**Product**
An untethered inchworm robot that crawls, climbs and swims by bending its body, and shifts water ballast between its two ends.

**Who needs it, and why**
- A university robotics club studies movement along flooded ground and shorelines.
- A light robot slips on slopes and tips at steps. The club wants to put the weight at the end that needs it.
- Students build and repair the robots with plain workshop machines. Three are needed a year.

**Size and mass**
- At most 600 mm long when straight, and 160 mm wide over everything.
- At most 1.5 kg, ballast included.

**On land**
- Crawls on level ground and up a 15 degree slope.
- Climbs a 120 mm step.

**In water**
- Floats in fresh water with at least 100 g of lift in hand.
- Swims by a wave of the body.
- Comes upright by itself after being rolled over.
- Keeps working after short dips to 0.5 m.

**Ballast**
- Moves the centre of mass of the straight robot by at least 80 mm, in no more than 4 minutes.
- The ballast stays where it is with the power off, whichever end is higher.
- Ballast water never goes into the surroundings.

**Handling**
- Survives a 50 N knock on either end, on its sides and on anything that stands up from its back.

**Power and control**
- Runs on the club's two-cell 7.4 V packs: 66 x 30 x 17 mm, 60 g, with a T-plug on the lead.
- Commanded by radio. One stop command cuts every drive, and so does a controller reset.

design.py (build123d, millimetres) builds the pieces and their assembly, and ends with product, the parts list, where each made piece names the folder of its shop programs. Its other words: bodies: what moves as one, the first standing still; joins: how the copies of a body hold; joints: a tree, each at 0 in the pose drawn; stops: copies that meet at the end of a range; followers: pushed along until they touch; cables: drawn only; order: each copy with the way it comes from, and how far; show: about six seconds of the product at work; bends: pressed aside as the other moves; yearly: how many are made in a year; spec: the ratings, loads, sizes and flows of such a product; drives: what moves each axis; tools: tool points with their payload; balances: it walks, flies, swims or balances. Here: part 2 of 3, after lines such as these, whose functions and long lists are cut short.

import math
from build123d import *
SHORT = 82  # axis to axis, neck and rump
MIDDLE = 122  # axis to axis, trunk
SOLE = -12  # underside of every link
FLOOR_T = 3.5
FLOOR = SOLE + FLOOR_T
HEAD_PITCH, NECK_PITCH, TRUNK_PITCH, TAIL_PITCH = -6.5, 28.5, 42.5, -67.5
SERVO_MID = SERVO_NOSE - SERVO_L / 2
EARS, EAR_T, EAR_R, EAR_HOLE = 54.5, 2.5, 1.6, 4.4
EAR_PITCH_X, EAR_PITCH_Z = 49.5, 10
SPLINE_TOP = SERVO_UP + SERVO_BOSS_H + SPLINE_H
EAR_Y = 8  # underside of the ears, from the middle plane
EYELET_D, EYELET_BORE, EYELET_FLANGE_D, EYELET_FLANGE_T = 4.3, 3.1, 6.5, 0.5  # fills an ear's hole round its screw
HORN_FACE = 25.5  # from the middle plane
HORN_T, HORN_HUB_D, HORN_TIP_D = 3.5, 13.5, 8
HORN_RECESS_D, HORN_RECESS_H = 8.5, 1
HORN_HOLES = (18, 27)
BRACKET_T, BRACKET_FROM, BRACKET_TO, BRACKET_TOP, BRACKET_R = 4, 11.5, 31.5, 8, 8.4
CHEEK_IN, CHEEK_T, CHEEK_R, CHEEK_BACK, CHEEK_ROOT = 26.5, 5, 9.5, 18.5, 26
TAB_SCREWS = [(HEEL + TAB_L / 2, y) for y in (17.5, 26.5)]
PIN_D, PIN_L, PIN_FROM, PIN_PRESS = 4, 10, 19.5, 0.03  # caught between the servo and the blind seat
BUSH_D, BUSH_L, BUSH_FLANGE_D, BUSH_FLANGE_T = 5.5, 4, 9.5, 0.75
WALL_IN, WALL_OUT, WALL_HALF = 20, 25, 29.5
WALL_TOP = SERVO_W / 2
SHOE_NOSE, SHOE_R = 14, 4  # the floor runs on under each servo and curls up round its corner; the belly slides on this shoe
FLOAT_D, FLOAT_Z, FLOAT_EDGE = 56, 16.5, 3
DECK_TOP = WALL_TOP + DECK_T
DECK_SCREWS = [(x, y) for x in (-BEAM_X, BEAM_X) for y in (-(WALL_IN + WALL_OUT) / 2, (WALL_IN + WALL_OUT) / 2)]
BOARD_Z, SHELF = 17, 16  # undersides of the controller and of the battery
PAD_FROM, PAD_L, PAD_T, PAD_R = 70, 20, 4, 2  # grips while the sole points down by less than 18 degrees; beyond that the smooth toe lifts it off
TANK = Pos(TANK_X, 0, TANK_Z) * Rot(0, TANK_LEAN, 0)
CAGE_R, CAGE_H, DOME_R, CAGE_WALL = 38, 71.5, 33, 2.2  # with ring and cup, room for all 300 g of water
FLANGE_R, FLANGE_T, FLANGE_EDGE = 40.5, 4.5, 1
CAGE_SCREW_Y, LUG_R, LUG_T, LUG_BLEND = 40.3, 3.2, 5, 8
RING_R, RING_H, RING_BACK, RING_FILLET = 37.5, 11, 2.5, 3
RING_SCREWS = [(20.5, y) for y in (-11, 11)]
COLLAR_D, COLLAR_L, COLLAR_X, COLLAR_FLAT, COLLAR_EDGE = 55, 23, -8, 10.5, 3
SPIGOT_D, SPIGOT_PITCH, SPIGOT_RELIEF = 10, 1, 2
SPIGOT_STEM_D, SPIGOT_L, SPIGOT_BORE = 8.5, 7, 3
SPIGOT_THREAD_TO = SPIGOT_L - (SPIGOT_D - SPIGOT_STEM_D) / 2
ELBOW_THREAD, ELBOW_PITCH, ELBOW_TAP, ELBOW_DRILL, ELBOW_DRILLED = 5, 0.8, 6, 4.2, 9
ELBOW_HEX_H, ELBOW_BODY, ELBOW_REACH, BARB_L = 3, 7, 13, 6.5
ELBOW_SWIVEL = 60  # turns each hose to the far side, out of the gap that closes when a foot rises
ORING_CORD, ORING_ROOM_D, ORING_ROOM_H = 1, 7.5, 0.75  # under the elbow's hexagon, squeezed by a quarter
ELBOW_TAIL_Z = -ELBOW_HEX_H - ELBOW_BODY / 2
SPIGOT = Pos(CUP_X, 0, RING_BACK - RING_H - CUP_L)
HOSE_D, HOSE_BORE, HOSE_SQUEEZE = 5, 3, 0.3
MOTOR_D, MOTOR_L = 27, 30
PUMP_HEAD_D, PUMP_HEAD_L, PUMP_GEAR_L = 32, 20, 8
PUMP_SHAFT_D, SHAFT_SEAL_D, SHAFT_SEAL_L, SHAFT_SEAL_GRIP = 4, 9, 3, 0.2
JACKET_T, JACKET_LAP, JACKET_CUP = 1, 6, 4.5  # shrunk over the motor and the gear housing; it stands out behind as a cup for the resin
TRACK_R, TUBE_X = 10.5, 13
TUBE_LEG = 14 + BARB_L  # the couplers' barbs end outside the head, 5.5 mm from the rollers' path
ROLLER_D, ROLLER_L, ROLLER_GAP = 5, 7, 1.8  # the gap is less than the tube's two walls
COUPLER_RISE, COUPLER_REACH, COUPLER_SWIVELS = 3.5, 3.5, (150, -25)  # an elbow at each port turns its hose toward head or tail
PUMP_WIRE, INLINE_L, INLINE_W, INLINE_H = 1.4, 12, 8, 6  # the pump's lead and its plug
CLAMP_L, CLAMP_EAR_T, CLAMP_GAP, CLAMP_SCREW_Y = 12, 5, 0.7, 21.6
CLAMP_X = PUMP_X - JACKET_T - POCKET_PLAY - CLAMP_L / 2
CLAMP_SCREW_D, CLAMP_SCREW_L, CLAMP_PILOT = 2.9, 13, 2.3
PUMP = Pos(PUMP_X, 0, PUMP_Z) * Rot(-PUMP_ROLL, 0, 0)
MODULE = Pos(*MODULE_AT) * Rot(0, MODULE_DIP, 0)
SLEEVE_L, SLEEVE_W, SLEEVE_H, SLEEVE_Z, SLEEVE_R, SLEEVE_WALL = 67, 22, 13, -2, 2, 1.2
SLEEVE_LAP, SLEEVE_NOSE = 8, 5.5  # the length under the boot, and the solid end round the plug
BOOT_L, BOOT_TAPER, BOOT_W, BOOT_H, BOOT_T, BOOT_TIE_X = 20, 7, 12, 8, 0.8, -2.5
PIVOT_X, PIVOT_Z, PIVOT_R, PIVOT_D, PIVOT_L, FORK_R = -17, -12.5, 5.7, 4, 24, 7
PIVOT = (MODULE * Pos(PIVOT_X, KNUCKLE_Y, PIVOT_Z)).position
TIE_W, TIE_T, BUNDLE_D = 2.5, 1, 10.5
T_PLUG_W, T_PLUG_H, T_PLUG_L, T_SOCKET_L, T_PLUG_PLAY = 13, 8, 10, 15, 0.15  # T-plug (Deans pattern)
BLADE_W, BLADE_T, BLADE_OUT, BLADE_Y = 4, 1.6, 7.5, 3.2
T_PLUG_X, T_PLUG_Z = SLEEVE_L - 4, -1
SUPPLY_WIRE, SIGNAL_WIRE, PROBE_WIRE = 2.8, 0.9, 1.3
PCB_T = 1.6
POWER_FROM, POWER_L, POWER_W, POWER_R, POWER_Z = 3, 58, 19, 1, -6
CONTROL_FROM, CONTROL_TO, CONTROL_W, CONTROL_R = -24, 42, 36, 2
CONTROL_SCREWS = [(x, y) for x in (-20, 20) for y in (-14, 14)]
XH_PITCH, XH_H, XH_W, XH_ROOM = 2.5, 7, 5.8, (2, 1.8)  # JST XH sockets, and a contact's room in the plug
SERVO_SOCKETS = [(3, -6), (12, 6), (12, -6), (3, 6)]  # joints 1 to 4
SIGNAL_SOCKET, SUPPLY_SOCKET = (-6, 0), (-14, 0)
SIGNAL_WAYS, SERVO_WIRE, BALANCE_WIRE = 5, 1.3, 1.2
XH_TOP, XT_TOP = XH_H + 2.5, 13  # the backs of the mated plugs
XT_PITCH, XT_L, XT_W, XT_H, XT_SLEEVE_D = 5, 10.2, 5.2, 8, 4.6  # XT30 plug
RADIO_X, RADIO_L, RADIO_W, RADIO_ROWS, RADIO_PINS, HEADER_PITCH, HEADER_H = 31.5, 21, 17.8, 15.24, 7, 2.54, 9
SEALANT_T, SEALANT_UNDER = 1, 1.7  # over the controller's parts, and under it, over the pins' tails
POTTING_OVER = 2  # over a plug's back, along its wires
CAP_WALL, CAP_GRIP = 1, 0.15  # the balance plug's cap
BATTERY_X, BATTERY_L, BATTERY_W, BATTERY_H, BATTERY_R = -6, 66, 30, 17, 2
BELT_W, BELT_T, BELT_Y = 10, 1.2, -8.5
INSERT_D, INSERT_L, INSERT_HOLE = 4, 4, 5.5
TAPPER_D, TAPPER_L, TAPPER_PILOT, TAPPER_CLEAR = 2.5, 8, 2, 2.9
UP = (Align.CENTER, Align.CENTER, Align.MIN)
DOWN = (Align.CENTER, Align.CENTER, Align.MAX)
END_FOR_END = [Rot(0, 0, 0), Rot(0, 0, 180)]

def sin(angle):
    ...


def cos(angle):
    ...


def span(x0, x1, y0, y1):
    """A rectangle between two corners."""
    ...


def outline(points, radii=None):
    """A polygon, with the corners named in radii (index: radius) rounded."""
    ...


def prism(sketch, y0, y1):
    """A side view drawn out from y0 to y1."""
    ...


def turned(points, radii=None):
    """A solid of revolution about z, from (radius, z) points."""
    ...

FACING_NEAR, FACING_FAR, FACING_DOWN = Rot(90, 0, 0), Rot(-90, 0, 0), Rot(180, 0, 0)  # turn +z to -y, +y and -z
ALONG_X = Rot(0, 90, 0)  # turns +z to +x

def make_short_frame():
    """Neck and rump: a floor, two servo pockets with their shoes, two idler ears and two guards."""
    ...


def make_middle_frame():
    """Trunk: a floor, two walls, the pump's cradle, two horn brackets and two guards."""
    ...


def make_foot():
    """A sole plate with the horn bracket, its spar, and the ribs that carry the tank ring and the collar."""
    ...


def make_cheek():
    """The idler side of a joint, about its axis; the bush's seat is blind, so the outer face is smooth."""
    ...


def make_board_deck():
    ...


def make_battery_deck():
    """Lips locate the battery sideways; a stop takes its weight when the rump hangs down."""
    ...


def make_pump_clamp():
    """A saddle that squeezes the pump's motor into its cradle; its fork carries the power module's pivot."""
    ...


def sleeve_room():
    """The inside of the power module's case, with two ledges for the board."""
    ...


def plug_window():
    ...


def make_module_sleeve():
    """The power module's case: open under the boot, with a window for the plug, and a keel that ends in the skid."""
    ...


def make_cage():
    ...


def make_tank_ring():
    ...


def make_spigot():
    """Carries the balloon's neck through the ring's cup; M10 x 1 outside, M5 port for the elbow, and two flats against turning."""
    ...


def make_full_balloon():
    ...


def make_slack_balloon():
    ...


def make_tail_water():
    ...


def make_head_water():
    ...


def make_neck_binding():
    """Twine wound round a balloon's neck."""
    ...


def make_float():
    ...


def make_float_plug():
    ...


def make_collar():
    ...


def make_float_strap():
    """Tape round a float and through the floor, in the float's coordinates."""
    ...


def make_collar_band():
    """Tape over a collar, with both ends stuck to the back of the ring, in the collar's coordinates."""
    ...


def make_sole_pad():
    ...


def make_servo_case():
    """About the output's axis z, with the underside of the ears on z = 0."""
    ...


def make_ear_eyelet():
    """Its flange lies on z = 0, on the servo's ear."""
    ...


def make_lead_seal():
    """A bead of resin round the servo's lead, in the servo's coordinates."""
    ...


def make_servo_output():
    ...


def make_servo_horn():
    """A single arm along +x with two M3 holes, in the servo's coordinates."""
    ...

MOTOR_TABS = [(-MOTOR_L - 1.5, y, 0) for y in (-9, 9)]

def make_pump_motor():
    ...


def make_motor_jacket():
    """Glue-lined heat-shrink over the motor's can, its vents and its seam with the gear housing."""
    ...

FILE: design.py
def make_motor_seal():
    """Resin, poured into the jacket's cup while the pump stands on its head; it covers the tabs and the rear bearing's closed boss."""
    with BuildPart() as seal:
        add(ALONG_X * turned([(0, -MOTOR_L), (MOTOR_D / 2, -MOTOR_L), (MOTOR_D / 2, -MOTOR_L - JACKET_CUP), (0, -MOTOR_L - JACKET_CUP)]))
        add(make_pump_motor(), mode=Mode.SUBTRACT)
        with Locations(*[Pos(*tab) * ALONG_X for tab in MOTOR_TABS]):
            Cylinder(PUMP_WIRE / 2, JACKET_CUP, align=DOWN, mode=Mode.SUBTRACT)
    return seal.part


def make_shaft_seal():
    """The lip seal between tube track and gear housing; its lip faces the wet side."""
    lip, rim, back = (PUMP_SHAFT_D - SHAFT_SEAL_GRIP) / 2, SHAFT_SEAL_D / 2, PUMP_GEAR_L - SHAFT_SEAL_L
    with BuildPart() as seal:
        add(ALONG_X * turned([(lip + 0.4, back), (rim, back), (rim, PUMP_GEAR_L), (rim - 0.8, PUMP_GEAR_L), (rim - 0.8, back + 1), (lip + 0.9, back + 1),
                              (lip + 0.9, PUMP_GEAR_L - 0.3), (lip + 0.3, PUMP_GEAR_L - 0.3), (lip, PUMP_GEAR_L - 0.8)]))
    return seal.part


def make_pump_head():
    """A closed gear housing, the seat of the shaft's seal, and the tube track, with a round window in its front."""
    track, shaft, seat = TRACK_R + HOSE_D / 2, PUMP_SHAFT_D / 2 + 0.05, PUMP_GEAR_L - SHAFT_SEAL_L
    with BuildPart() as head:
        add(ALONG_X * turned([(0, 0), (PUMP_HEAD_D / 2, 0), (PUMP_HEAD_D / 2, PUMP_HEAD_L), (9, PUMP_HEAD_L), (9, PUMP_HEAD_L - 2), (track, PUMP_HEAD_L - 2),
                              (track, PUMP_GEAR_L), (SHAFT_SEAL_D / 2, PUMP_GEAR_L), (SHAFT_SEAL_D / 2, seat), (shaft, seat), (shaft, 3), (0, 3)], {2: 1.5}))
        with Locations(*[(TUBE_X, y, 0) for y in (-TRACK_R, TRACK_R)]):
            Cylinder(HOSE_D / 2 + 0.1, PUMP_HEAD_D, align=UP, mode=Mode.SUBTRACT)
    return head.part


def make_pump_rotor():
    """Shaft, two discs and three rollers."""
    orbit = TRACK_R + HOSE_D / 2 - ROLLER_GAP - ROLLER_D / 2
    with BuildPart() as rotor:
        with BuildSketch(Plane.YZ.offset(3)):
            Circle(PUMP_SHAFT_D / 2)
        extrude(amount=PUMP_HEAD_L - 4)
        with BuildSketch(Plane.YZ.offset(TUBE_X - ROLLER_L / 2 - 1), Plane.YZ.offset(TUBE_X + ROLLER_L / 2)):
            Circle(orbit + 1)
        extrude(amount=1)
        with BuildSketch(Plane.YZ.offset(TUBE_X)):
            with PolarLocations(orbit, 3, start_angle=-90):
                Circle(ROLLER_D / 2)
        extrude(amount=ROLLER_L / 2, both=True)
    return rotor.part


def make_pump_tube():
    with BuildPart() as tube:
        with BuildLine(Plane.YZ.offset(TUBE_X)):
            Line((-TRACK_R, TUBE_LEG), (-TRACK_R, 0))
            ThreePointArc((-TRACK_R, 0), (0, -TRACK_R), (TRACK_R, 0))
            Line((TRACK_R, 0), (TRACK_R, TUBE_LEG))
        with BuildSketch(Plane.XY.offset(TUBE_LEG)):
            with Locations((TUBE_X, -TRACK_R)):
                Circle(HOSE_D / 2 - 0.05)
                Circle(HOSE_BORE / 2, mode=Mode.SUBTRACT)
        sweep()
    return tube.part


def barb(length):
    """(radius, distance) along a tail for 3 mm hose."""
    r = HOSE_BORE / 2
    return [(r, 0), (r, length - 3), (r + 0.3, length - 3), (r - 0.1, length)]


def make_hose_coupler():
    """A barbed elbow: one tail goes down from z = 0 into the pump's tube, the other along +x into a hose."""
    body = HOSE_D / 2
    with BuildPart() as coupler:
        with Locations((0, 0, COUPLER_RISE)):
            Box(HOSE_D, HOSE_D, HOSE_D)
            fillet(coupler.edges(), 1)
        for turn, shoulder in ((FACING_DOWN, COUPLER_RISE), (ALONG_X, COUPLER_REACH)):
            add(Pos(0, 0, COUPLER_RISE) * turn * turned([(0, body - 1), (body - 0.3, body - 1), (body - 0.3, shoulder), *[(r, shoulder + z) for r, z in barb(BARB_L)], (0, shoulder + BARB_L)]))
        with Locations((0, 0, COUPLER_RISE + 1.1)):
            Cylinder(1.1, COUPLER_RISE + BARB_L + 1.1, align=DOWN, mode=Mode.SUBTRACT)
        with Locations(Pos(0, 0, COUPLER_RISE) * ALONG_X):
            Cylinder(1, COUPLER_REACH + BARB_L, align=UP, mode=Mode.SUBTRACT)
    return coupler.part


def make_hose_elbow():
    """M5 thread up from z = 0; its barb, toward -x, lies in the sleeve nut that clamps the hose."""
    root = ELBOW_REACH - BARB_L
    with BuildPart() as elbow:
        Cylinder(ELBOW_THREAD / 2, 4, align=UP)
        with BuildSketch():
            RegularPolygon(4, 6, major_radius=False)
        extrude(amount=-ELBOW_HEX_H)
        add(turned([(0, -ELBOW_HEX_H), (4, -ELBOW_HEX_H), (4, -ELBOW_HEX_H - ELBOW_BODY), (0, -ELBOW_HEX_H - ELBOW_BODY)], {2: 2}))
        add(Pos(0, 0, ELBOW_TAIL_Z) * Rot(0, -90, 0) * turned([(0, 0), (2.8, 0), (2.8, root - 1.5), (3.4, root - 1.5), (3.4, root + 4.5), (HOSE_D / 2, root + 4.5), (HOSE_D / 2, root),
                                                               *[(r, z + root) for r, z in barb(BARB_L)], (0, ELBOW_REACH)]))
        add(turned([(ELBOW_THREAD / 2, 0), (ELBOW_THREAD / 2, -ORING_ROOM_H), (ORING_ROOM_D / 2, -ORING_ROOM_H), (ORING_ROOM_D / 2, 0)]), mode=Mode.SUBTRACT)
        with Locations((0, 0, ELBOW_TAIL_Z - 1.2)):
            Cylinder(1.2, 20, align=UP, mode=Mode.SUBTRACT)
        with Locations(Pos(0, 0, ELBOW_TAIL_Z) * Rot(0, -90, 0)):
            Cylinder(1, ELBOW_REACH, align=UP, mode=Mode.SUBTRACT)
    return elbow.part


def make_elbow_seal():
    with BuildPart() as ring:
        Torus((ELBOW_THREAD + ORING_CORD) / 2, ORING_CORD / 2)
    return ring.part


# ================================================================ electrics
def xh_pins(at, ways):
    """The pins of an XH socket that lies across the board; pin 1 is the innermost."""
    x, y = at
    return [(x, y + math.copysign(1, y) * (k - (ways - 1) / 2) * XH_PITCH) for k in range(ways)]


SUPPLY_PINS = [(SUPPLY_SOCKET[0], SUPPLY_SOCKET[1] + way * XT_PITCH / 2) for way in (-1, 1)]  # minus, plus
RADIO_HOLES = [(RADIO_X - way * (k - RADIO_PINS // 2) * HEADER_PITCH, way * RADIO_ROWS / 2) for way in (1, -1) for k in range(RADIO_PINS)]
XH_HOLE, XT_HOLE, HEADER_HOLE = 0.95, 1.8, 1
AERIAL_AT, AERIAL_D = (RADIO_X - 9.5, 0), 0.8


def make_control_board():
    with BuildPart() as board:
        with BuildSketch():
            with Locations(((CONTROL_FROM + CONTROL_TO) / 2, 0)):
                RectangleRounded(CONTROL_TO - CONTROL_FROM, CONTROL_W, CONTROL_R)
            for places, d in ((CONTROL_SCREWS, 2.7), (SUPPLY_PINS, XT_HOLE), (RADIO_HOLES, HEADER_HOLE),
                              (xh_pins(SIGNAL_SOCKET, SIGNAL_WAYS) + [pin for at in SERVO_SOCKETS for pin in xh_pins(at, 3)], XH_HOLE)):
                with Locations(*places):
                    Circle(d / 2, mode=Mode.SUBTRACT)
        extrude(amount=PCB_T)
    return board.part


# wire holes of the power board, in the module's coordinates
INLET_HOLES = [(57, -4), (57, 2)]  # plus, minus
OUTLET_HOLES = [(11, -5.2), (11, -0.2)]  # plus, minus
SIGNAL_HOLES = [(7 + 2.6 * k, 6.2) for k in range(4)]  # thermistor, battery volts, pump in 1, pump in 2
FEED_HOLE = (34, -1.6)  # the pump's switched rail, back from the control board
PUMP_HOLES = [(34.5, 5.2), (34.5, 1.3)]
PROBE_HOLES = [(47.5, 6.2), (50, 6.2)]  # thermistor, minus
THICK_HOLE, THIN_HOLE = 2, 0.9
# where each wire lies in the boot: (y, z)
SUPPLY_LANES = [(-3.5, -1), (-0.6, -1)]
SIGNAL_LANES = [(1.4 + k, -1.4) for k in range(4)] + [(4.4, -0.3)]
PUMP_LANES = [(3.7, 1.6), (2, 1.6)]
PROBE_LANES = [(-1.6, 2), (0, 2)]


def make_power_board():
    with BuildPart() as board:
        with BuildSketch():
            with Locations((POWER_FROM + POWER_L / 2, 0)):
                RectangleRounded(POWER_L, POWER_W, POWER_R)
            for places, d in ((INLET_HOLES + OUTLET_HOLES, THICK_HOLE), ([*SIGNAL_HOLES, FEED_HOLE, *PUMP_HOLES, *PROBE_HOLES], THIN_HOLE)):
                with Locations(*places):
                    Circle(d / 2, mode=Mode.SUBTRACT)
        extrude(amount=PCB_T)
    return board.part


def xh_socket(ways):
    """Stands on z = 0, its row along y, with a keyway in the wall at +x."""
    length = (ways + 1) * XH_PITCH
    with BuildPart(mode=Mode.PRIVATE) as socket:
        Box(XH_W, length, XH_H, align=UP)
        with Locations((0, 0, 2)):
            Box(XH_W - 1.5, length - 1.5, XH_H, align=UP, mode=Mode.SUBTRACT)
            with Locations((XH_W / 2, 0)):
                Box(2, 2.2, XH_H, align=UP, mode=Mode.SUBTRACT)
        with GridLocations(0, XH_PITCH, 1, ways):
            Cylinder(0.4, PCB_T + 1.2, align=DOWN)
    return socket.part


def xh_plug(ways):
    """As it sits in its socket, with its key and a room for each contact."""
    length = (ways + 1) * XH_PITCH
    with BuildPart(mode=Mode.PRIVATE) as plug:
        with Locations((0, 0, 2)):
            Box(XH_W - 1.6, length - 1.6, XH_H, align=UP)
            with Locations((XH_W / 2 - 0.6, 0)):
                Box(1.2, 2, XH_H, align=UP)
        with Locations((0, 0, XH_H + 1)):
            Box(XH_W, length, XH_TOP - XH_H - 1, align=UP)
        with Locations((0, 0, XH_H - 1)):
            with GridLocations(0, XH_PITCH, 1, ways):
                Box(*XH_ROOM, 4, align=UP, mode=Mode.SUBTRACT)
    return plug.part


def make_servo_socket():
    return xh_socket(3)


def make_servo_plug():
    return xh_plug(3)


def make_signal_socket():
    return xh_socket(SIGNAL_WAYS)


def make_signal_plug():
    return xh_plug(SIGNAL_WAYS)


def xt_section(inset):
    """Square at plus, round at minus."""
    w, l = XT_W / 2 - inset, XT_L / 2 - inset
    return outline([(-w, -l), (w, -l), (w, l), (-w, l)], {0: w - 0.2, 1: w - 0.2})


def make_supply_socket():
    with BuildPart() as socket:
        extrude(xt_section(0), amount=XT_H, dir=(0, 0, 1))
        extrude(Pos(0, 0, 3) * xt_section(0.6), amount=XT_H, dir=(0, 0, 1), mode=Mode.SUBTRACT)
        with GridLocations(0, XT_PITCH, 1, 2):
            Cylinder(0.8, PCB_T + 1.2, align=DOWN)
    return socket.part


def make_supply_plug():
    with BuildPart() as plug:
        extrude(Pos(0, 0, 3) * xt_section(0.65), amount=XT_H - 3, dir=(0, 0, 1))
        extrude(Pos(0, 0, XT_H) * xt_section(0), amount=XT_TOP - XT_H, dir=(0, 0, 1))
        with Locations((0, 0, XT_H + 2)):
            with GridLocations(0, XT_PITCH, 1, 2):
                Cylinder(XT_SLEEVE_D / 2, 7, align=UP)  # glue-lined sleeves over the solder cups
                Cylinder(SUPPLY_WIRE / 2, 7, align=UP, mode=Mode.SUBTRACT)
    return plug.part


def make_radio_module():
    """A thumb-sized radio microcontroller on two pin headers, its USB socket toward +x; it stands on z = 0."""
    with BuildPart() as radio:
        with Locations(*[(x - RADIO_X, y, -PCB_T - 1.2) for x, y in RADIO_HOLES]):
            Cylinder(0.4, HEADER_H + PCB_T + 3.2, align=UP)
        with GridLocations(0, RADIO_ROWS, 1, 2):
            Box(RADIO_PINS * HEADER_PITCH, 2.5, 2.5, align=UP)
        with BuildSketch(Plane.XY.offset(HEADER_H)):
            RectangleRounded(RADIO_L, RADIO_W, 2)
        extrude(amount=1.2)
        with Locations((-3, 0, HEADER_H + 1.2)):
            Box(11, 12, 2, align=UP)  # shield
        with BuildSketch(Plane.YZ.offset(RADIO_L / 2 + 1)):
            with Locations((0, HEADER_H + 2.7)):
                RectangleRounded(9, 3.2, 1.4)
                RectangleRounded(8.2, 2.4, 1, mode=Mode.SUBTRACT)
        extrude(amount=-7.5)
    return radio.part


def make_controller_seal():
    """Clear sealant, brushed over both faces of the soldered controller, the pins' tails, the headers, the radio and its USB socket
    (later firmware comes by radio); the screws stay free, and so do the sockets' mouths until their plugs are in."""
    radio_top = PCB_T + HEADER_H + 4.3
    with BuildPart() as seal:
        with BuildSketch(Plane.XY.offset(-SEALANT_UNDER)):
            with Locations(((CONTROL_FROM + CONTROL_TO) / 2, 0)):
                RectangleRounded(CONTROL_TO - CONTROL_FROM + SEALANT_T, CONTROL_W + SEALANT_T, CONTROL_R + SEALANT_T / 2)
            with Locations(*CONTROL_SCREWS):
                Circle(3.1, mode=Mode.SUBTRACT)
        extrude(amount=SEALANT_UNDER + PCB_T + SEALANT_T)
        with BuildSketch(Plane.XY.offset(PCB_T)):
            with Locations(*[(RADIO_X, way * RADIO_ROWS / 2) for way in (-1, 1)]):
                RectangleRounded(RADIO_PINS * HEADER_PITCH + SEALANT_T, 2.5 + SEALANT_T, 0.5)
        extrude(amount=HEADER_H)
        with BuildSketch(Plane.XY.offset(PCB_T + HEADER_H - SEALANT_T)):
            with Locations((RADIO_X + SEALANT_T / 2, 0)):
                RectangleRounded(RADIO_L + 3 * SEALANT_T, RADIO_W + 2 * SEALANT_T, 3)
        extrude(amount=radio_top - PCB_T - HEADER_H + 1.7 * SEALANT_T)
        fillet(seal.edges().group_by(Axis.Z)[-1], 2)
        add([make_control_board(), Pos(RADIO_X, 0, PCB_T) * make_radio_module(), Pos(*SIGNAL_SOCKET, PCB_T) * xh_socket(SIGNAL_WAYS), Pos(*SUPPLY_SOCKET, PCB_T) * make_supply_socket(),
             *[Pos(*at, PCB_T) * xh_socket(3) for at in SERVO_SOCKETS]], mode=Mode.SUBTRACT)
        with Locations((*AERIAL_AT, PCB_T + HEADER_H)):
            Cylinder(AERIAL_D / 2, radio_top, align=UP, mode=Mode.SUBTRACT)
    return seal.solids().sort_by(SortBy.VOLUME)[-1]


def make_plug_seal():
    """Sealant over the six mated plugs, from the board's own coat up to the wires: it shuts each seam and keyway and fills the contacts' rooms from behind.
    It goes on after the test, and is cut away to change a servo; z = 0 is the board's top."""
    plugs = [(SIGNAL_SOCKET, SIGNAL_WAYS, SIGNAL_WIRE), *[(at, 3, SERVO_WIRE) for at in SERVO_SOCKETS]]
    skin, top = 2 * SEALANT_T, XH_TOP + POTTING_OVER
    with BuildPart() as seal:
        with BuildSketch(Plane.XY.offset(SEALANT_T)):
            with Locations(SIGNAL_SOCKET):
                RectangleRounded(XH_W + skin, (SIGNAL_WAYS + 1) * XH_PITCH + skin, SEALANT_T)
            (x0, y), (x1, _) = SERVO_SOCKETS[3], SERVO_SOCKETS[1]
            with Locations(((x0 + x1) / 2, 0)):
                RectangleRounded(x1 - x0 + XH_W + skin, 2 * y + 4 * XH_PITCH + skin, SEALANT_T)
        extrude(amount=top - SEALANT_T)
        fillet(seal.edges().group_by(Axis.Z)[-1], 0.8)
        with BuildSketch(Plane.XY.offset(SEALANT_T)):
            with Locations(SUPPLY_SOCKET):
                RectangleRounded(XT_W + skin, XT_L + skin, SEALANT_T)
        extrude(amount=XT_TOP + POTTING_OVER - SEALANT_T)
        fillet(seal.edges().group_by(Axis.Z)[-1], 0.8)
        add(prism(span(SUPPLY_SOCKET[0], x0, SEALANT_T, XH_H), -XT_PITCH, XT_PITCH))  # webs from block to block
        for (x, y), ways, wire in plugs:
            with Locations((x, y, 0)):
                Box(XH_W, (ways + 1) * XH_PITCH, XH_TOP, align=UP, mode=Mode.SUBTRACT)
            with Locations(*[(*pin, XH_H) for pin in xh_pins((x, y), ways)]):
                Box(*XH_ROOM, XH_TOP - XH_H, align=UP)
                Cylinder(wire / 2, top, align=UP, mode=Mode.SUBTRACT)
        extrude(Pos(*SUPPLY_SOCKET) * xt_section(0), amount=XT_TOP, dir=(0, 0, 1), mode=Mode.SUBTRACT)
        with Locations(*[(*pin, XT_TOP) for pin in SUPPLY_PINS]):
            Cylinder(XT_SLEEVE_D / 2, POTTING_OVER, align=UP, mode=Mode.SUBTRACT)
    return seal.part


def make_battery():
    with BuildPart() as battery:
        Box(BATTERY_L, BATTERY_W, BATTERY_H, align=UP)
        fillet(battery.edges(), BATTERY_R)
    return battery.part


def loop(width, top, bottom, radius, thickness, breadth):
    """A closed band about x, round a rounded rectangle."""
    with BuildPart(mode=Mode.PRIVATE) as band:
        with BuildSketch(Plane.YZ):
            with Locations((0, (top + bottom) / 2)):
                RectangleRounded(width + 2 * thickness, top - bottom + 2 * thickness, radius + thickness)
                RectangleRounded(width, top - bottom, radius, mode=Mode.SUBTRACT)
        extrude(amount=breadth / 2, both=True)
    return band.part


def make_battery_belt():
    """Hook-and-loop belt along the battery and under the deck's rails."""
    with BuildPart() as belt:
        with BuildSketch(Plane.XZ):
            for grow, mode in ((BELT_T, Mode.ADD), (0, Mode.SUBTRACT)):
                half, top, bottom = BATTERY_L / 2 + grow, SHELF + BATTERY_H + grow, DECK_TOP + 2 - grow
                add(outline([(-half, bottom), (half, bottom), (half, top), (-half, top)], {k: BATTERY_R + grow for k in range(4)}), mode=mode)
        extrude(amount=BELT_W / 2, both=True)
    return belt.part


def make_boot_tie():
    """Draws the boot tight on the sleeve; its lock lies on the far side."""
    w, h = SLEEVE_W + 2 * BOOT_T, SLEEVE_H + 2 * BOOT_T
    with BuildPart() as tie:
        add(loop(w, SLEEVE_Z + h / 2, SLEEVE_Z - h / 2, SLEEVE_R + BOOT_T, TIE_T, TIE_W))
        with Locations((0, w / 2 + 1.8, SLEEVE_Z + 2)):
            Box(4.7, 3.6, 5)
    return tie.part


def boot_body(inset):
    """What lies inside the boot's outer face by inset."""
    case = (SLEEVE_W + 2 * BOOT_T, SLEEVE_H + 2 * BOOT_T, SLEEVE_Z, SLEEVE_R + BOOT_T)
    tail = (BOOT_W, BOOT_H, 0, 2.3)
    with BuildPart(mode=Mode.PRIVATE) as body:
        for x, (w, h, z, r) in ((0, case), (-SLEEVE_LAP, case), (-SLEEVE_LAP - BOOT_TAPER, tail), (-BOOT_L, tail)):
            with BuildSketch(Plane.YZ.offset(x)):
                with Locations((0, z)):
                    RectangleRounded(w - 2 * inset, h - 2 * inset, r - inset)
        loft(ruled=True)
    return body.part


def make_module_boot():
    """Heat-shrink that laps the sleeve's open end and closes down on the leads."""
    with BuildPart() as boot:
        add(boot_body(0))
        add(boot_body(BOOT_T), mode=Mode.SUBTRACT)
    return boot.part


def make_module_potting():
    """Resin, poured in through the boot while the module stands on its plug: it fills the case round the board, and the boot round the wires."""
    with BuildPart() as potting:
        add(boot_body(BOOT_T))
        split(bisect_by=Plane.YZ.offset(-SLEEVE_LAP), keep=Keep.BOTTOM)
        extrude(Plane.YZ.offset(-SLEEVE_LAP) * sleeve_room(), amount=SLEEVE_LAP + SLEEVE_L - SLEEVE_NOSE, dir=(1, 0, 0))
        add(plug_window())
        add([Pos(0, 0, POWER_Z) * make_power_board(), Pos(T_PLUG_X, 0, T_PLUG_Z) * make_inlet_plug(), *[place * make_plug_blade() for place in BLADES]], mode=Mode.SUBTRACT)
        for holes, lanes, d in ((OUTLET_HOLES, SUPPLY_LANES, SUPPLY_WIRE), ([*SIGNAL_HOLES, FEED_HOLE], SIGNAL_LANES, SIGNAL_WIRE),
                                (PUMP_HOLES, PUMP_LANES, PUMP_WIRE), (PROBE_HOLES, PROBE_LANES, PROBE_WIRE)):
            for hole, lane in zip(holes, lanes):
                with BuildSketch(Plane.YZ.offset(-BOOT_L)):
                    with Locations(lane):
                        Circle(d / 2)
                extrude(amount=BOOT_L + hole[0], mode=Mode.SUBTRACT)
    return potting.solids().sort_by(SortBy.VOLUME)[-1]

def blade_sections(play):
    """The two contacts of a T-plug, seen along x: plus, at -y, is the bar of the T, and minus is its stem."""
    return [span(-BLADE_Y - BLADE_T / 2 - play, -BLADE_Y + BLADE_T / 2 + play, -BLADE_W / 2 - play, BLADE_W / 2 + play),
            span(BLADE_Y - BLADE_W / 2 - play, BLADE_Y + BLADE_W / 2 + play, -BLADE_T / 2 - play, BLADE_T / 2 + play)]


BLADES = [Pos(T_PLUG_X, y, T_PLUG_Z) * Rot(roll, 0, 0) for y, roll in ((-BLADE_Y, 90), (BLADE_Y, 0))]  # plus, minus


def t_housing(length, play):
    with BuildPart(mode=Mode.PRIVATE) as housing:
        with BuildSketch(Plane.YZ):
            RectangleRounded(T_PLUG_W, T_PLUG_H, 0.8)
            add(blade_sections(play), mode=Mode.SUBTRACT)
        extrude(amount=length)
    return housing.part


def make_inlet_plug():
    return t_housing(T_PLUG_L, 0)


def make_plug_blade():
    """Lies flat along x, from its solder tail."""
    with BuildPart() as blade:
        extrude(Pos(0, 0, -BLADE_T / 2) * outline([(-3, -BLADE_W / 2), (T_PLUG_L + BLADE_OUT, -BLADE_W / 2), (T_PLUG_L + BLADE_OUT, BLADE_W / 2), (-3, BLADE_W / 2)], {1: 0.6, 2: 0.6}),
                amount=BLADE_T, dir=(0, 0, 1))
    return blade.part


def make_module_seal():
    """A bead of resin that closes the sleeve's window round the plug, and runs out flush so that the skid begins without a step."""
    with BuildPart() as seal:
        for x, w, h in ((SLEEVE_L, SLEEVE_W - 0.6, T_PLUG_H + 2.4), (SLEEVE_L + 3, T_PLUG_W + 2, T_PLUG_H + 0.3)):
            with BuildSketch(Plane.YZ.offset(x)):
                with Locations((0, T_PLUG_Z)):
                    RectangleRounded(w, h, 1.7)
        loft()
        with BuildSketch(Plane.YZ.offset(T_PLUG_X)):
            with Locations((0, T_PLUG_Z)):
                RectangleRounded(T_PLUG_W, T_PLUG_H, 0.8)
        extrude(amount=T_PLUG_L, mode=Mode.SUBTRACT)
    return seal.part


def make_thermistor():
    """A potted bead, its wires toward -x."""
    with BuildPart() as bead:
        Box(8, 5, 2.6, align=UP)
        fillet(bead.edges().group_by(Axis.Z)[-1], 1)
    return bead.part


def make_pump_connector():
    """Keyed plug and socket in the pump's lead, mated at x = 0 and drawn as one."""
    with BuildPart() as connector:
        with BuildSketch(Plane.YZ.offset(-INLINE_L)):
            RectangleRounded(INLINE_W, INLINE_H, 1.5)
        extrude(amount=1.5 * INLINE_L)
        with BuildSketch(Plane.YZ):
            Rectangle(INLINE_W + 1, INLINE_H + 1)
            RectangleRounded(INLINE_W - 2, INLINE_H - 2, 1, mode=Mode.SUBTRACT)
        extrude(amount=0.5, mode=Mode.SUBTRACT)
    return connector.part


def make_battery_plug():
    """The female T-plug, its mouth toward +x, with the shrink sleeves of its two leads."""
    with BuildPart() as plug:
        add(t_housing(T_SOCKET_L, 0.2))
        with BuildSketch(Plane.YZ):
            with Locations((-BLADE_Y, 0), (BLADE_Y, 0)):
                Circle(2.9)
        extrude(amount=-7, taper=6)
    return plug.part


def make_balance_plug():
    return xh_plug(3)


def make_balance_seal():
    """Resin on the balance plug's back: it fills the three contacts' rooms round their wires, and gives the cap a closed face to grip."""
    with BuildPart() as seal:
        with Locations((0, 0, XH_TOP)):
            Box(XH_W, 4 * XH_PITCH, POTTING_OVER, align=UP)
        fillet(seal.edges().group_by(Axis.Z)[-1], 0.5)
        with Locations((0, 0, XH_H)), GridLocations(0, XH_PITCH, 1, 3):
            Box(*XH_ROOM, XH_TOP - XH_H, align=UP)
            Cylinder(BALANCE_WIRE / 2, XH_TOP, align=UP, mode=Mode.SUBTRACT)
    return seal.part


def make_balance_cap():
    """A soft cap, stretched over the balance plug and its resin; it keeps the water off the contacts, which stay live."""
    width, length, mouth = XH_W - 2 * CAP_GRIP, 4 * XH_PITCH - 2 * CAP_GRIP, XH_TOP + POTTING_OVER - 0.5
    with BuildPart() as cap:
        with Locations((0, 0, mouth)):
            Box(width + 2 * CAP_WALL, length + 2 * CAP_WALL, mouth - 2 + CAP_WALL, align=DOWN)
        fillet(cap.edges().filter_by(Axis.Z) + cap.edges().group_by(Axis.Z)[0], 1.5)
        with Locations((0, 0, mouth)):
            Box(width, length, mouth - 2, align=DOWN, mode=Mode.SUBTRACT)
    return cap.part


def round_tie(d):
    """A cable tie drawn up to d about x, its lock below."""
    with BuildPart(mode=Mode.PRIVATE) as tie:
        with BuildSketch(Plane.YZ):
            Circle(d / 2 + TIE_T)
            Circle(d / 2, mode=Mode.SUBTRACT)
        extrude(amount=TIE_W / 2, both=True)
        with Locations((0, 0, -d / 2 - 0.1)):
            Box(4.7, 4, 3.6, align=DOWN)
        with Locations((0, 0, -d / 2 - TIE_T - 0.2)):
            Box(TIE_W + 0.2, 4, TIE_T + 0.4, align=DOWN, mode=Mode.SUBTRACT)  # the pawl's slot
    return tie.part


def make_harness_tie():
    return round_tie(BUNDLE_D)


def make_hose_tie():
    """Clamps a hose behind its barb; on the pump's tube it is also the stop against creeping into the head."""
    return round_tie(HOSE_D - 2 * HOSE_SQUEEZE)


# ================================================================ standard parts
def cap_screw(d, length, head_d, key):
    """ISO 4762."""
    with BuildPart(mode=Mode.PRIVATE) as screw:
        add(turned([(0, -length), (0.38 * d, -length), (d / 2, 0.12 * d - length), (d / 2, 0), (head_d / 2, 0), (head_d / 2, 0.9 * d), (head_d / 2 - 0.1 * d, d), (0, d)]))
        with BuildSketch(Plane.XY.offset(d)):
            RegularPolygon(key / 2, 6, major_radius=False)
        extrude(amount=-0.55 * d, mode=Mode.SUBTRACT)
    return screw.part


def pan_screw(d, length, head_d, head_h, point):
    """Cross-recessed pan head; point is the length of its tapered tip."""
    with BuildPart(mode=Mode.PRIVATE) as screw:
        add(turned([(0, -length), (max(d / 2 - point / 2, 0.25), -length), (d / 2, point - length), (d / 2, 0), (head_d / 2, 0), (head_d / 2, head_h), (0, head_h)], {5: head_h / 2}))
        with BuildSketch(Plane.XY.offset(head_h)):
            Rectangle(d, d / 4)
            Rectangle(d / 4, d)
        extrude(amount=-0.6 * head_h, mode=Mode.SUBTRACT)
    return screw.part


def nut(d, flats, height):
    with BuildPart(mode=Mode.PRIVATE) as part:
        with BuildSketch():
            RegularPolygon(flats / 2, 6, major_radius=False)
            Circle(d / 2, mode=Mode.SUBTRACT)
        extrude(amount=height)
    return part.part


def make_clamp_screw():
    return pan_screw(CLAMP_SCREW_D, CLAMP_SCREW_L, 5.5, 2.4, 2.3)


def make_horn_screw():
    return cap_screw(3, 8, 5.5, 2.5)


def make_ear_screw():
    return cap_screw(3, 8, 5.5, 2.5)


def make_cage_screw():
    return cap_screw(2, 12, 3.8, 1.5)


def make_hub_screw():
    return pan_screw(3, 6, 5.6, 2.4, 0.4)


def make_tapping_screw():
    return pan_screw(TAPPER_D, TAPPER_L, 4.8, 2.1, 2)


def make_sunk_screw():
    """ISO 10642 M3 x 8."""
    with BuildPart() as screw:
        add(turned([(0, -8), (1.2, -8), (1.5, -7.7), (1.5, -1.86), (3.36, 0), (0, 0)]))
        with BuildSketch():
            RegularPolygon(1, 6, major_radius=False)
        extrude(amount=-1.3, mode=Mode.SUBTRACT)
    return screw.part


def make_cage_nut():
    """ISO 10511 M2, with its nylon ring."""
    with BuildPart() as locknut:
        add(nut(2, 4, 1.6))
        add(turned([(1, 1.6), (1.9, 1.6), (1.6, 2.2), (1, 2.2)]))
    return locknut.part


def make_spigot_nut():
    return nut(SPIGOT_D, 14, 3)


def make_insert():
    with BuildPart() as insert:
        Cylinder(INSERT_D / 2, INSERT_L, align=DOWN)
        Cylinder(1.5, INSERT_L, align=DOWN, mode=Mode.SUBTRACT)
    return insert.part


def make_idler_pin():
    with BuildPart() as pin:
        Cylinder(PIN_D / 2, PIN_L, align=UP)
        chamfer(pin.edges().filter_by(GeomType.CIRCLE), 0.4)
    return pin.part


def make_pivot_pin():
    with BuildPart() as pin:
        Cylinder(PIVOT_D / 2, PIVOT_L, align=UP)
        chamfer(pin.edges().filter_by(GeomType.CIRCLE), 0.4)
    return pin.part


def make_idler_bush():
    """The flange lies on z = 0."""
    low, r = BUSH_FLANGE_T - BUSH_L, PIN_D / 2 + 0.03
    with BuildPart() as bush:
        add(turned([(r, low), (BUSH_D / 2 - 0.3, low), (BUSH_D / 2, low + 0.5), (BUSH_D / 2, 0), (BUSH_FLANGE_D / 2, 0), (BUSH_FLANGE_D / 2, BUSH_FLANGE_T), (r + 0.3, BUSH_FLANGE_T), (r, BUSH_FLANGE_T - 0.3)]))
    return bush.part


def along(start, length, pitch):
    return start + Vector(cos(pitch), 0, sin(pitch)) * length


J1 = Vector(0, 0, (SHOE_NOSE - SHOE_R) * sin(NECK_PITCH) - (SOLE + SHOE_R) * cos(NECK_PITCH) + SHOE_R)
J2 = along(J1, SHORT, NECK_PITCH)
J3 = along(J2, MIDDLE, TRUNK_PITCH)
DOME_RIM = (TANK * Pos(CAGE_R - DOME_R, 0, CAGE_H - DOME_R)).position  # the middle of the dome's round, on its lower side
TAIL_DROP = DOME_R - DOME_RIM.X * sin(TAIL_PITCH) - DOME_RIM.Z * cos(TAIL_PITCH)
RUMP_PITCH = math.degrees(math.asin((TAIL_DROP - J3.Z) / SHORT))
J4 = along(J3, SHORT, RUMP_PITCH)

HEAD = Pos(J1) * Rot(0, -HEAD_PITCH, 0) * Rot(0, 0, 180)
NECK = Pos((J1 + J2) / 2) * Rot(0, -NECK_PITCH, 0)
TRUNK = Pos((J2 + J3) / 2) * Rot(0, -TRUNK_PITCH, 0)
RUMP = Pos((J3 + J4) / 2) * Rot(0, -RUMP_PITCH, 0)
TAIL = Pos(J4) * Rot(0, -TAIL_PITCH, 0)
FEET, SHORTS = [HEAD, TAIL], [NECK, RUMP]
TANKS = [foot * TANK for foot in FEET]
SPIGOTS = [tank * SPIGOT for tank in TANKS]
COLLARS = [tank * Pos(COLLAR_X, 0, -RING_H) * FACING_DOWN for tank in TANKS]
ELBOWS = [place * Pos(0, 0, -SPIGOT_L) * Rot(0, 0, way * ELBOW_SWIVEL) for place, way in zip(SPIGOTS, (1, -1))]
# each joint, as the red link and as the black link sees it: +x toward the black link, the horn at -y
SEATS = [link * turn * Pos(SHORT / 2, 0, 0) for link in SHORTS for turn in END_FOR_END[::-1]]
FORKS = [HEAD, *[TRUNK * turn * Pos(-MIDDLE / 2, 0, 0) for turn in END_FOR_END], TAIL]
SERVO = Pos(0, -EAR_Y, 0) * FACING_NEAR
FLOATS = [link * turn * Pos(0, -WALL_OUT, FLOAT_Z) * FACING_NEAR * Rot(0, 0, -90) for link in (NECK, TRUNK, RUMP) for turn in END_FOR_END]
EAR_HOLES = [seat * SERVO * Pos(SERVO_MID - EAR_PITCH_X / 2, z * EAR_PITCH_Z / 2, 0) for seat in SEATS for z in (-1, 1)]
TAB_HOLES = [fork * Pos(x, y, FLOOR) * FACING_DOWN for fork in FORKS for x, y in TAB_SCREWS]
RING_HOLES = [tank * Pos(x, y, -RING_H) for tank in TANKS for x, y in RING_SCREWS]
CLAMP_HOLES = [TRUNK * Pos(CLAMP_X, y, WALL_TOP) for y in (-CLAMP_SCREW_Y, CLAMP_SCREW_Y)]
CAGE_HOLES = [tank * Pos(0, y, 0) for tank in TANKS for y in (-CAGE_SCREW_Y, CAGE_SCREW_Y)]
BOARD_TOP = NECK * Pos(0, 0, BOARD_Z + PCB_T)
SOCKETS = [BOARD_TOP * Pos(x, y, 0) * Rot(0, 0, 180 * (y < 0)) for x, y in SERVO_SOCKETS]
POWER = TRUNK * MODULE
PORTS = [TRUNK * PUMP * Pos(TUBE_X, y, TUBE_LEG) for y in (-TRACK_R, TRACK_R)]
COUPLERS = [port * Rot(0, 0, swivel) for port, swivel in zip(PORTS, COUPLER_SWIVELS)]
OUTLETS = [coupler * Pos(COUPLER_REACH, 0, COUPLER_RISE) for coupler in COUPLERS]  # where each hose begins, along +x
TIE_AT = TIE_W / 2 + 0.3  # from the end of a hose or tube, behind the barb's ridge
BATTERY_PLUG = RUMP * Pos(27.5, -41, 59.5) * Rot(0, -134, 0) * Rot(0, 0, -30) * Rot(-35, 0, 0)
BALANCE_PLUG = RUMP * Pos(59, -35, 29.5) * Rot(0, -78, 0) * Rot(0, 0, 90)
PUMP_PLUG = TRUNK * Pos(-17.5, 20, 21.5) * Rot(0, 0, 180) * Rot(40, 0, 0)
THERMISTOR = RUMP * Pos(0, 3, SHELF + BATTERY_H)
HARNESS_TIE = TRUNK * Pos(-36, -7, 37) * Rot(0, 10, 0)

if __name__ == "__main__":
    short_frame, foot, cheek, ring, cage = make_short_frame(), make_foot(), make_cheek(), make_tank_ring(), make_cage()
    foam, foam_plug, strap, collar, band, pad = make_float(), make_float_plug(), make_float_strap(), make_collar(), make_collar_band(), make_sole_pad()
    case, output, horn, pin, bush = make_servo_case(), make_servo_output(), make_servo_horn(), make_idler_pin(), make_idler_bush()
    spigot, spigot_nut, binding, elbow, coupler = make_spigot(), make_spigot_nut(), make_neck_binding(), make_hose_elbow(), make_hose_coupler()
    elbow_seal, eyelet = make_elbow_seal(), make_ear_eyelet()
    horn_screw, ear_screw, hub_screw, sunk_screw, insert = make_horn_screw(), make_ear_screw(), make_hub_screw(), make_sunk_screw(), make_insert()
    cage_screw, cage_nut, tapping_screw, clamp_screw = make_cage_screw(), make_cage_nut(), make_tapping_screw(), make_clamp_screw()
    socket, plug, blade, lead_seal, hose_tie = make_servo_socket(), make_servo_plug(), make_plug_blade(), make_lead_seal(), make_hose_tie()
    assembly = Compound(children=[
        TRUNK * make_middle_frame(),  # Middle frame-1
        *[link * short_frame for link in SHORTS],  # Short frame
        *[link * foot for link in FEET],  # Foot
        *[link * Pos(PAD_FROM + PAD_L / 2, 0, SOLE - PAD_T) * pad for link in FEET],  # Sole pad
        *[fork * cheek for fork in FORKS],  # Cheek
        *[fork * Pos(0, CHEEK_IN, 0) * FACING_NEAR * bush for fork in FORKS],  # Idler bush
        *[seat * Pos(0, PIN_FROM, 0) * FACING_FAR * pin for seat in SEATS],  # Idler pin
        *[place * insert for place in TAB_HOLES],  # Cheek insert
        *[place * Pos(0, 0, FLOOR_T) * sunk_screw for place in TAB_HOLES],  # Cheek screw
        *[seat * SERVO * case for seat in SEATS],  # Servo case
        *[fork * SERVO * output for fork in FORKS],  # Servo output
        *[seat * SERVO * lead_seal for seat in SEATS],  # Lead seal
        *[fork * SERVO * horn for fork in FORKS],  # Servo horn
        *[fork * Pos(0, HORN_RECESS_H - HORN_FACE, 0) * FACING_NEAR * hub_screw for fork in FORKS],  # Hub screw
        *[fork * Pos(x, -HORN_FACE - BRACKET_T, 0) * FACING_NEAR * horn_screw for fork in FORKS for x in HORN_HOLES],  # Horn screw
        *[place * insert for place in EAR_HOLES],  # Ear insert
        *[place * Pos(0, 0, EAR_T) * eyelet for place in EAR_HOLES],  # Ear eyelet
        *[place * Pos(0, 0, EAR_T + EYELET_FLANGE_T) * ear_screw for place in EAR_HOLES],  # Ear screw
        NECK * make_board_deck(),  # Board deck-1
        RUMP * make_battery_deck(),  # Battery deck-1
        *[link * Pos(x, y, DECK_TOP) * tapping_screw for link in SHORTS for x, y in DECK_SCREWS],  # Deck screw
        *[place * foam for place in FLOATS],  # Float
        *[place * foam_plug for place in FLOATS],  # Float plug
        *[place * strap for place in FLOATS],  # Float strap
        *[tank * ring for tank in TANKS],  # Tank ring
        *[place * insert for place in RING_HOLES],  # Ring insert
        *[place * Pos(0, 0, RING_BACK) * sunk_screw for place in RING_HOLES],  # Ring screw
        *[tank * cage for tank in TANKS],  # Cage
        *[place * Pos(0, 0, FLANGE_T) * cage_screw for place in CAGE_HOLES],  # Cage screw
        *[place * Pos(0, 0, -LUG_T) * FACING_DOWN * cage_nut for place in CAGE_HOLES],  # Cage nut
        *[place * spigot for place in SPIGOTS],  # Spigot
        *[place * Pos(0, 0, -RING_BACK) * FACING_DOWN * spigot_nut for place in SPIGOTS],  # Spigot nut
        *[place * elbow for place in ELBOWS],  # Hose elbow
        *[place * Pos(0, 0, -ORING_ROOM_H / 2) * elbow_seal for place in ELBOWS],  # Elbow seal
        *[place * collar for place in COLLARS],  # Collar
        *[place * band for place in COLLARS],  # Collar band
        TANKS[0] * make_slack_balloon(),  # Slack balloon-1
        TANKS[1] * make_full_balloon(),  # Full balloon-1
        *[place * binding for place in SPIGOTS],  # Neck binding
        TANKS[0] * make_head_water(),  # Head water-1
        TANKS[1] * make_tail_water(),  # Tail water-1
        TRUNK * PUMP * make_pump_motor(),  # Pump motor-1
        TRUNK * PUMP * make_pump_head(),  # Pump head-1
        TRUNK * PUMP * make_motor_seal(),  # Motor seal-1
        TRUNK * PUMP * make_motor_jacket(),  # Motor jacket-1
        TRUNK * PUMP * make_shaft_seal(),  # Shaft seal-1
        PUMP_PLUG * make_pump_connector(),  # Pump connector-1
        TRUNK * PUMP * make_pump_rotor(),  # Pump rotor-1
        TRUNK * PUMP * make_pump_tube(),  # Pump tube-1
        *[place * coupler for place in COUPLERS],  # Hose coupler
        *[place * Pos(TIE_AT, 0, 0) * Rot(roll, 0, 0) * hose_tie for place, roll in zip(OUTLETS, (-135, -150))],  # Hose tie
        *[place * Pos(0, 0, -TIE_AT) * Rot(0, pitch, 0) * hose_tie for place, pitch in zip(PORTS, (-90, 90))],  # Hose tie
        TRUNK * make_pump_clamp(),  # Pump clamp-1
        *[place * Pos(0, 0, CLAMP_GAP + CLAMP_EAR_T) * clamp_screw for place in CLAMP_HOLES],  # Clamp screw
        POWER * make_module_sleeve(),  # Module sleeve-1
        POWER * Pos(0, 0, POWER_Z) * make_power_board(),  # Power board-1
        POWER * Pos(T_PLUG_X, 0, T_PLUG_Z) * make_inlet_plug(),  # Inlet plug-1
        *[POWER * place * blade for place in BLADES],  # Plug blade
        POWER * make_module_potting(),  # Module potting-1
        TRUNK * Pos(PIVOT) * Pos(0, -PIVOT_L / 2, 0) * FACING_FAR * make_pivot_pin(),  # Pivot pin-1
        POWER * make_module_seal(),  # Module seal-1
        THERMISTOR * make_thermistor(),  # Thermistor-1
        POWER * make_module_boot(),  # Module boot-1
        POWER * Pos(BOOT_TIE_X, 0, 0) * make_boot_tie(),  # Boot tie-1
        NECK * Pos(0, 0, BOARD_Z) * make_control_board(),  # Control board-1
        NECK * Pos(0, 0, BOARD_Z) * make_controller_seal(),  # Controller seal-1
        *[BOARD_TOP * Pos(x, y, 0) * tapping_screw for x, y in CONTROL_SCREWS],  # Board screw
        BOARD_TOP * Pos(RADIO_X, 0, 0) * make_radio_module(),  # Radio module-1
        *[place * socket for place in SOCKETS],  # Servo socket
        *[place * plug for place in SOCKETS],  # Servo plug
        BOARD_TOP * Pos(*SIGNAL_SOCKET) * make_signal_socket(),  # Signal socket-1
        BOARD_TOP * Pos(*SIGNAL_SOCKET) * make_signal_plug(),  # Signal plug-1
        BOARD_TOP * Pos(*SUPPLY_SOCKET) * make_supply_socket(),  # Supply socket-1
        BOARD_TOP * Pos(*SUPPLY_SOCKET) * make_supply_plug(),  # Supply plug-1
        BOARD_TOP * make_plug_seal(),  # Plug seal-1
        RUMP * Pos(BATTERY_X, 0, SHELF) * make_battery(),  # Battery-1
        RUMP * Pos(BATTERY_X, BELT_Y, 0) * make_battery_belt(),  # Battery belt-1
        BATTERY_PLUG * make_battery_plug(),  # Battery plug-1
        BALANCE_PLUG * make_balance_plug(),  # Balance plug-1
        BALANCE_PLUG * make_balance_seal(),  # Balance seal-1
        BALANCE_PLUG * make_balance_cap(),  # Balance cap-1
        HARNESS_TIE * Rot(180, 0, 0) * make_harness_tie(),  # Harness tie-1
    ])

# ================================================================ product
BLACK, RED, YELLOW = "#1c1c1e plastic", "#c22a25 plastic", "#d6cd4e foam"
SERVO_NAME = "hobby servo standard 60 g, digital, sealed IP67, 180 deg, 6 to 8.4 V, 2.5 N m at 7.4 V, 3 A stalled, with stall cut-out"
PUMP_NAME = "peristaltic pump, three rollers, closed gear housing with a lip seal on the shaft, 27 mm motor 4-12 V 0.8 A, silicone tube 3 x 5"
T_PLUG_NAME = "T-plug, male, 2 poles, 40 A"


def made(folder, material, finish, **more):
    return {"folder": folder, "material": material, "finish": finish, **more}


def bought(name, material, finish, grams, **more):
    return {"bought": name, "material": material, "finish": finish, "grams": grams, **more}


def thread(male, d, pitch, start, end):
    return {"male": male, "d": d, "pitch": pitch, "from": list(start), "to": list(end)}


pieces = {
    "Middle frame": made("middle_frame", "PETG", BLACK),
    "Short frame": made("short_frame", "PETG", RED),
    "Foot": made("foot", "PETG", BLACK),
    "Cheek": made("cheek", "PETG", BLACK),
    "Board deck": made("board_deck", "PETG", BLACK),
    "Battery deck": made("battery_deck", "PETG", BLACK),
    "Tank ring": made("tank_ring", "PETG", BLACK),
    "Cage": made("cage", "PETG", RED),
    "Pump clamp": made("pump_clamp", "PETG", BLACK),
    "Module sleeve": made("module_sleeve", "PETG", BLACK),
    "Float": made("float", "foam", YELLOW),
    "Float plug": made("float_plug", "foam", YELLOW),
    "Collar": made("collar", "foam", YELLOW),
    "Sole pad": made("sole_pad", "rubber NR", "grey rubber"),
    "Spigot": made("spigot", "acetal (POM)", "white plastic", threads=[
        thread(True, SPIGOT_D, SPIGOT_PITCH, (0, 0, -SPIGOT_RELIEF), (0, 0, -SPIGOT_THREAD_TO)),
        thread(False, ELBOW_THREAD, ELBOW_PITCH, (0, 0, -SPIGOT_L), (0, 0, ELBOW_TAP - SPIGOT_L))]),
    "Control board": made("control_board", "FR4", "black plastic"),
    "Power board": made("power_board", "FR4", "green plastic"),
    "Servo case": bought(SERVO_NAME, "pa6, glass-filled", "#26272a plastic", 58.8),
    "Servo output": bought(SERVO_NAME, "brass", "brass", 1.2, threads=[thread(False, 3, 0.5, (0, 0, SPLINE_TOP), (0, 0, SPLINE_TOP - 6.5))]),
    "Servo horn": bought("servo arm, 25 teeth, black anodised aluminium, two M3 holes", "aluminium 6061-T6", "#303134 paint", 3,
                         threads=[thread(False, 3, 0.5, (x, 0, HORN_FACE - EAR_Y), (x, 0, HORN_FACE - EAR_Y - HORN_T)) for x in HORN_HOLES]),
    "Idler bush": bought("flanged plain bush 4 x 5.5 x 4, flange 9.5, plastic", "filled pa6 with solid lubricant", "dark grey plastic", 0.12),
    "Idler pin": {"bought": "ISO2338 4x10", "finish": "stainless steel"},
    "Pivot pin": {"bought": "ISO2338 4x24", "finish": "stainless steel"},
    "Ear eyelet": bought("servo mounting eyelet for M3, 4.3 x 2.4, flange 6.5", "brass", "brass", 0.25),
    **{name: {"bought": "INSERT M3x4"} for name in ("Cheek insert", "Ear insert", "Ring insert")},
    # the M3 screws are bought with a nylon locking patch
    **{name: {"bought": size, "finish": "stainless steel"} for name, size in (
        ("Cheek screw", "ISO10642 M3x8"), ("Ring screw", "ISO10642 M3x8"), ("Horn screw", "ISO4762 M3x8"), ("Clamp screw", "TAPPING 2.9x13"), ("Ear screw", "ISO4762 M3x8"),
        ("Cage screw", "ISO4762 M2x12"), ("Cage nut", "ISO10511 M2"), ("Deck screw", "TAPPING 2.5x8"), ("Board screw", "TAPPING 2.5x8"))},
    "Hub screw": {"bought": "ISO7045 M3x6", "finish": "blackened steel"},
    "Spigot nut": bought("thin panel nut M10x1, hexagon 14, 3 thick, anodised aluminium", "aluminium 6061-T6", "aluminium", 0.7, threads=[thread(False, SPIGOT_D, SPIGOT_PITCH, (0, 0, 0), (0, 0, 3))]),
    "Hose elbow": bought("swivel elbow M5 with barb and clamp nut for 3 x 5 hose, nylon", "pa6", "#232a66 plastic", 0.7, threads=[thread(True, ELBOW_THREAD, ELBOW_PITCH, (0, 0, 0), (0, 0, 4))]),
    "Elbow seal": {"bought": "ORING 5x1", "material": "rubber EPDM"},
    "Hose coupler": bought("barbed elbow coupler for 3 mm hose, nylon", "pa6", "white plastic", 0.2),
    "Float strap": bought("PVC tape 18 mm, two turns", "pvc", "#2b2c30 plastic", 1.7, flexible=True),
    "Collar band": bought("PVC tape 18 mm, two turns", "pvc", "#17181c plastic", 1, flexible=True),
    "Slack balloon": bought("latex balloon, 300 mL", "rubber NR", "#b5843c rubber", 3),
    "Full balloon": bought("latex balloon, 300 mL", "rubber NR", "#b39d66 rubber", 3),
    "Neck binding": bought("waxed polyester twine 0.6 mm", "twine", "white fabric", 0.1, flexible=True),
    "Head water": bought("tap water, 18 mL", "water", "clear", 18),
    "Tail water": bought("tap water, 282 mL", "water", "clear", 282),
    "Pump motor": bought(PUMP_NAME, "steel", "zinc steel", 52),
    "Pump head": bought(PUMP_NAME, "pom", "black plastic", 13),
    "Pump rotor": bought(PUMP_NAME, "pom", "white plastic", 3.5),
    "Shaft seal": bought(PUMP_NAME, "rubber NBR", "black rubber", 0.1),
    "Motor jacket": bought("adhesive-lined heat-shrink sleeve 3:1, 40 mm", "rubber", "black rubber", 3.8, flexible=True),
    "Pump tube": bought(PUMP_NAME, "silicone", "white rubber", 1.5, tube=HOSE_D),
    "Inlet plug": bought(T_PLUG_NAME, "pa6", "#a3535a plastic", 1),
    "Plug blade": bought(T_PLUG_NAME, "brass", "brass", 1),
    "Module seal": bought("epoxy potting resin", "epoxy resin", "#b9b2b2 plastic", 0.3),
    "Motor seal": bought("epoxy potting resin", "epoxy resin", "#77797a plastic", 2.7),
    "Module potting": bought("epoxy potting resin", "epoxy resin", "#77797a plastic", 14.5),
    "Controller seal": bought("neutral-cure silicone potting resin", "silicone resin", "clear", 9),
    "Plug seal": bought("neutral-cure silicone potting resin", "silicone resin", "clear", 3.7),
    "Balance seal": bought("epoxy potting resin", "epoxy resin", "#d5d5d0 plastic", 0.15),
    "Thermistor": bought("thermistor 10 k, potted bead on two wires", "epoxy resin", "black plastic", 0.2),
    "Pump connector": bought("sealed wire-to-wire plug and socket, 2 ways, 3 A, keyed", "pa6", "black plastic", 1.1),
    "Lead seal": bought("epoxy potting resin", "epoxy resin", "#77797a plastic", 0.2),
    "Module boot": bought("adhesive-lined heat-shrink sleeve 3:1, 24 mm", "rubber", "black rubber", 1, flexible=True),
    **{name: bought("cable tie 2.5 x 100, nylon, 80 N", "pa66", "black plastic", 0.2, flexible=True) for name in ("Boot tie", "Harness tie", "Hose tie")},
    "Radio module": bought("radio microcontroller module XIAO ESP32-C3, 3.3 V, on pin headers, with its wire aerial, varnished", "fr4", "#55575b plastic", 4),
    "Servo socket": bought("JST XH socket, 3 ways, 3 A", "pa6", "black plastic", 0.3),
    "Servo plug": bought("JST XH plug, 3 ways, 3 A", "pa6", "black plastic", 0.3),
    "Signal socket": bought("JST XH socket, 5 ways, 3 A", "pa6", "black plastic", 0.5),
    "Signal plug": bought("JST XH plug, 5 ways, 3 A", "pa6", "black plastic", 0.5),
    "Supply socket": bought("XT30 board socket, 2 poles, 15 A", "pa6", "yellow plastic", 0.9),
    "Supply plug": bought("XT30 plug, 2 poles, 15 A", "pa6", "yellow plastic", 0.9),
    "Battery": bought("lithium polymer pack, 2 cells, 7.4 V, 1000 mAh, 25 C, with protection board, sealed", "lithium polymer", "#1b1c20 plastic", 60),
    "Battery belt": bought("hook-and-loop tie, band 10 mm", "pa66", "black fabric", 1, flexible=True),
    "Battery plug": bought("T-plug, female, 2 poles, 40 A", "pa6", "#8c1c2c plastic", 2.5),
    "Balance plug": bought("JST XH plug, 3 ways, 3 A", "pa6", "#e6e6e2 plastic", 0.3),
    "Balance cap": bought("silicone cap for a JST XH plug, 3 ways", "silicone", "#e6e6e2 rubber", 0.4),
}


def copies(name, *numbers):
    return [f"{name}-{n}" for n in numbers]


def pair(name, k):
    """The k-th two copies."""
    return copies(name, 2 * k - 1, 2 * k)


def four(name, k):
    return copies(name, *range(4 * k - 3, 4 * k + 1))


def point(frame, p):
    return [round(v, 3) for v in (frame * Pos(*p)).position]


def heading(frame, way):
    return [round(v, 5) for v in ((frame * Pos(*way)).position - frame.position).normalized()]


# ---- what moves as one
def fork_copies(j):
    return [f"{name}-{j}" for name in ("Cheek", "Idler bush", "Servo output", "Servo horn", "Hub screw")] + [c for name in ("Cheek insert", "Cheek screw", "Horn screw") for c in pair(name, j)]


def float_copies(k):
    return [c for name in ("Float", "Float plug", "Float strap") for c in pair(name, k)]


def short_copies(k):
    return [f"Short frame-{k}", *[c for name in ("Idler pin", "Servo case", "Lead seal") for c in pair(name, k)], *[c for name in ("Ear insert", "Ear eyelet", "Ear screw", "Deck screw") for c in four(name, k)]]


def foot_copies(k):
    return ([f"{name}-{k}" for name in ("Foot", "Sole pad", "Tank ring", "Cage", "Spigot", "Spigot nut", "Hose elbow", "Elbow seal", "Collar", "Collar band", "Neck binding")]
            + [c for name in ("Ring insert", "Ring screw", "Cage screw", "Cage nut") for c in pair(name, k)])


BALLOONS, WATERS, DECKS = ["Slack balloon-1", "Full balloon-1"], ["Head water-1", "Tail water-1"], ["Board deck-1", "Battery deck-1"]
BOARD_SOCKETS = [*four("Servo socket", 1), "Signal socket-1", "Supply socket-1"]
BOARD_PLUGS = [*four("Servo plug", 1), "Signal plug-1", "Supply plug-1"]
# the water flows, and the battery's plugs, the pump's connector and the harness tie hang on their leads; each goes with its link
bodies = {
    "trunk": ["Middle frame-1", *fork_copies(2), *fork_copies(3), *float_copies(2)],
    "neck": [*short_copies(1), *float_copies(1), DECKS[0], "Control board-1", "Controller seal-1", "Plug seal-1", "Radio module-1", *four("Board screw", 1), *BOARD_SOCKETS, *BOARD_PLUGS],
    "head": [*foot_copies(1), *fork_copies(1), BALLOONS[0], WATERS[0]],
    "rump": [*short_copies(2), *float_copies(3), DECKS[1], "Battery-1", "Battery belt-1", "Battery plug-1", "Balance plug-1", "Balance seal-1", "Balance cap-1", "Thermistor-1"],
    "tail": [*foot_copies(2), *fork_copies(4), BALLOONS[1], WATERS[1]],
    "rollers": ["Pump rotor-1"],
    "module": ["Module sleeve-1", "Power board-1", "Inlet plug-1", *pair("Plug blade", 1), "Module seal-1", "Module potting-1", "Module boot-1", "Boot tie-1"],
}
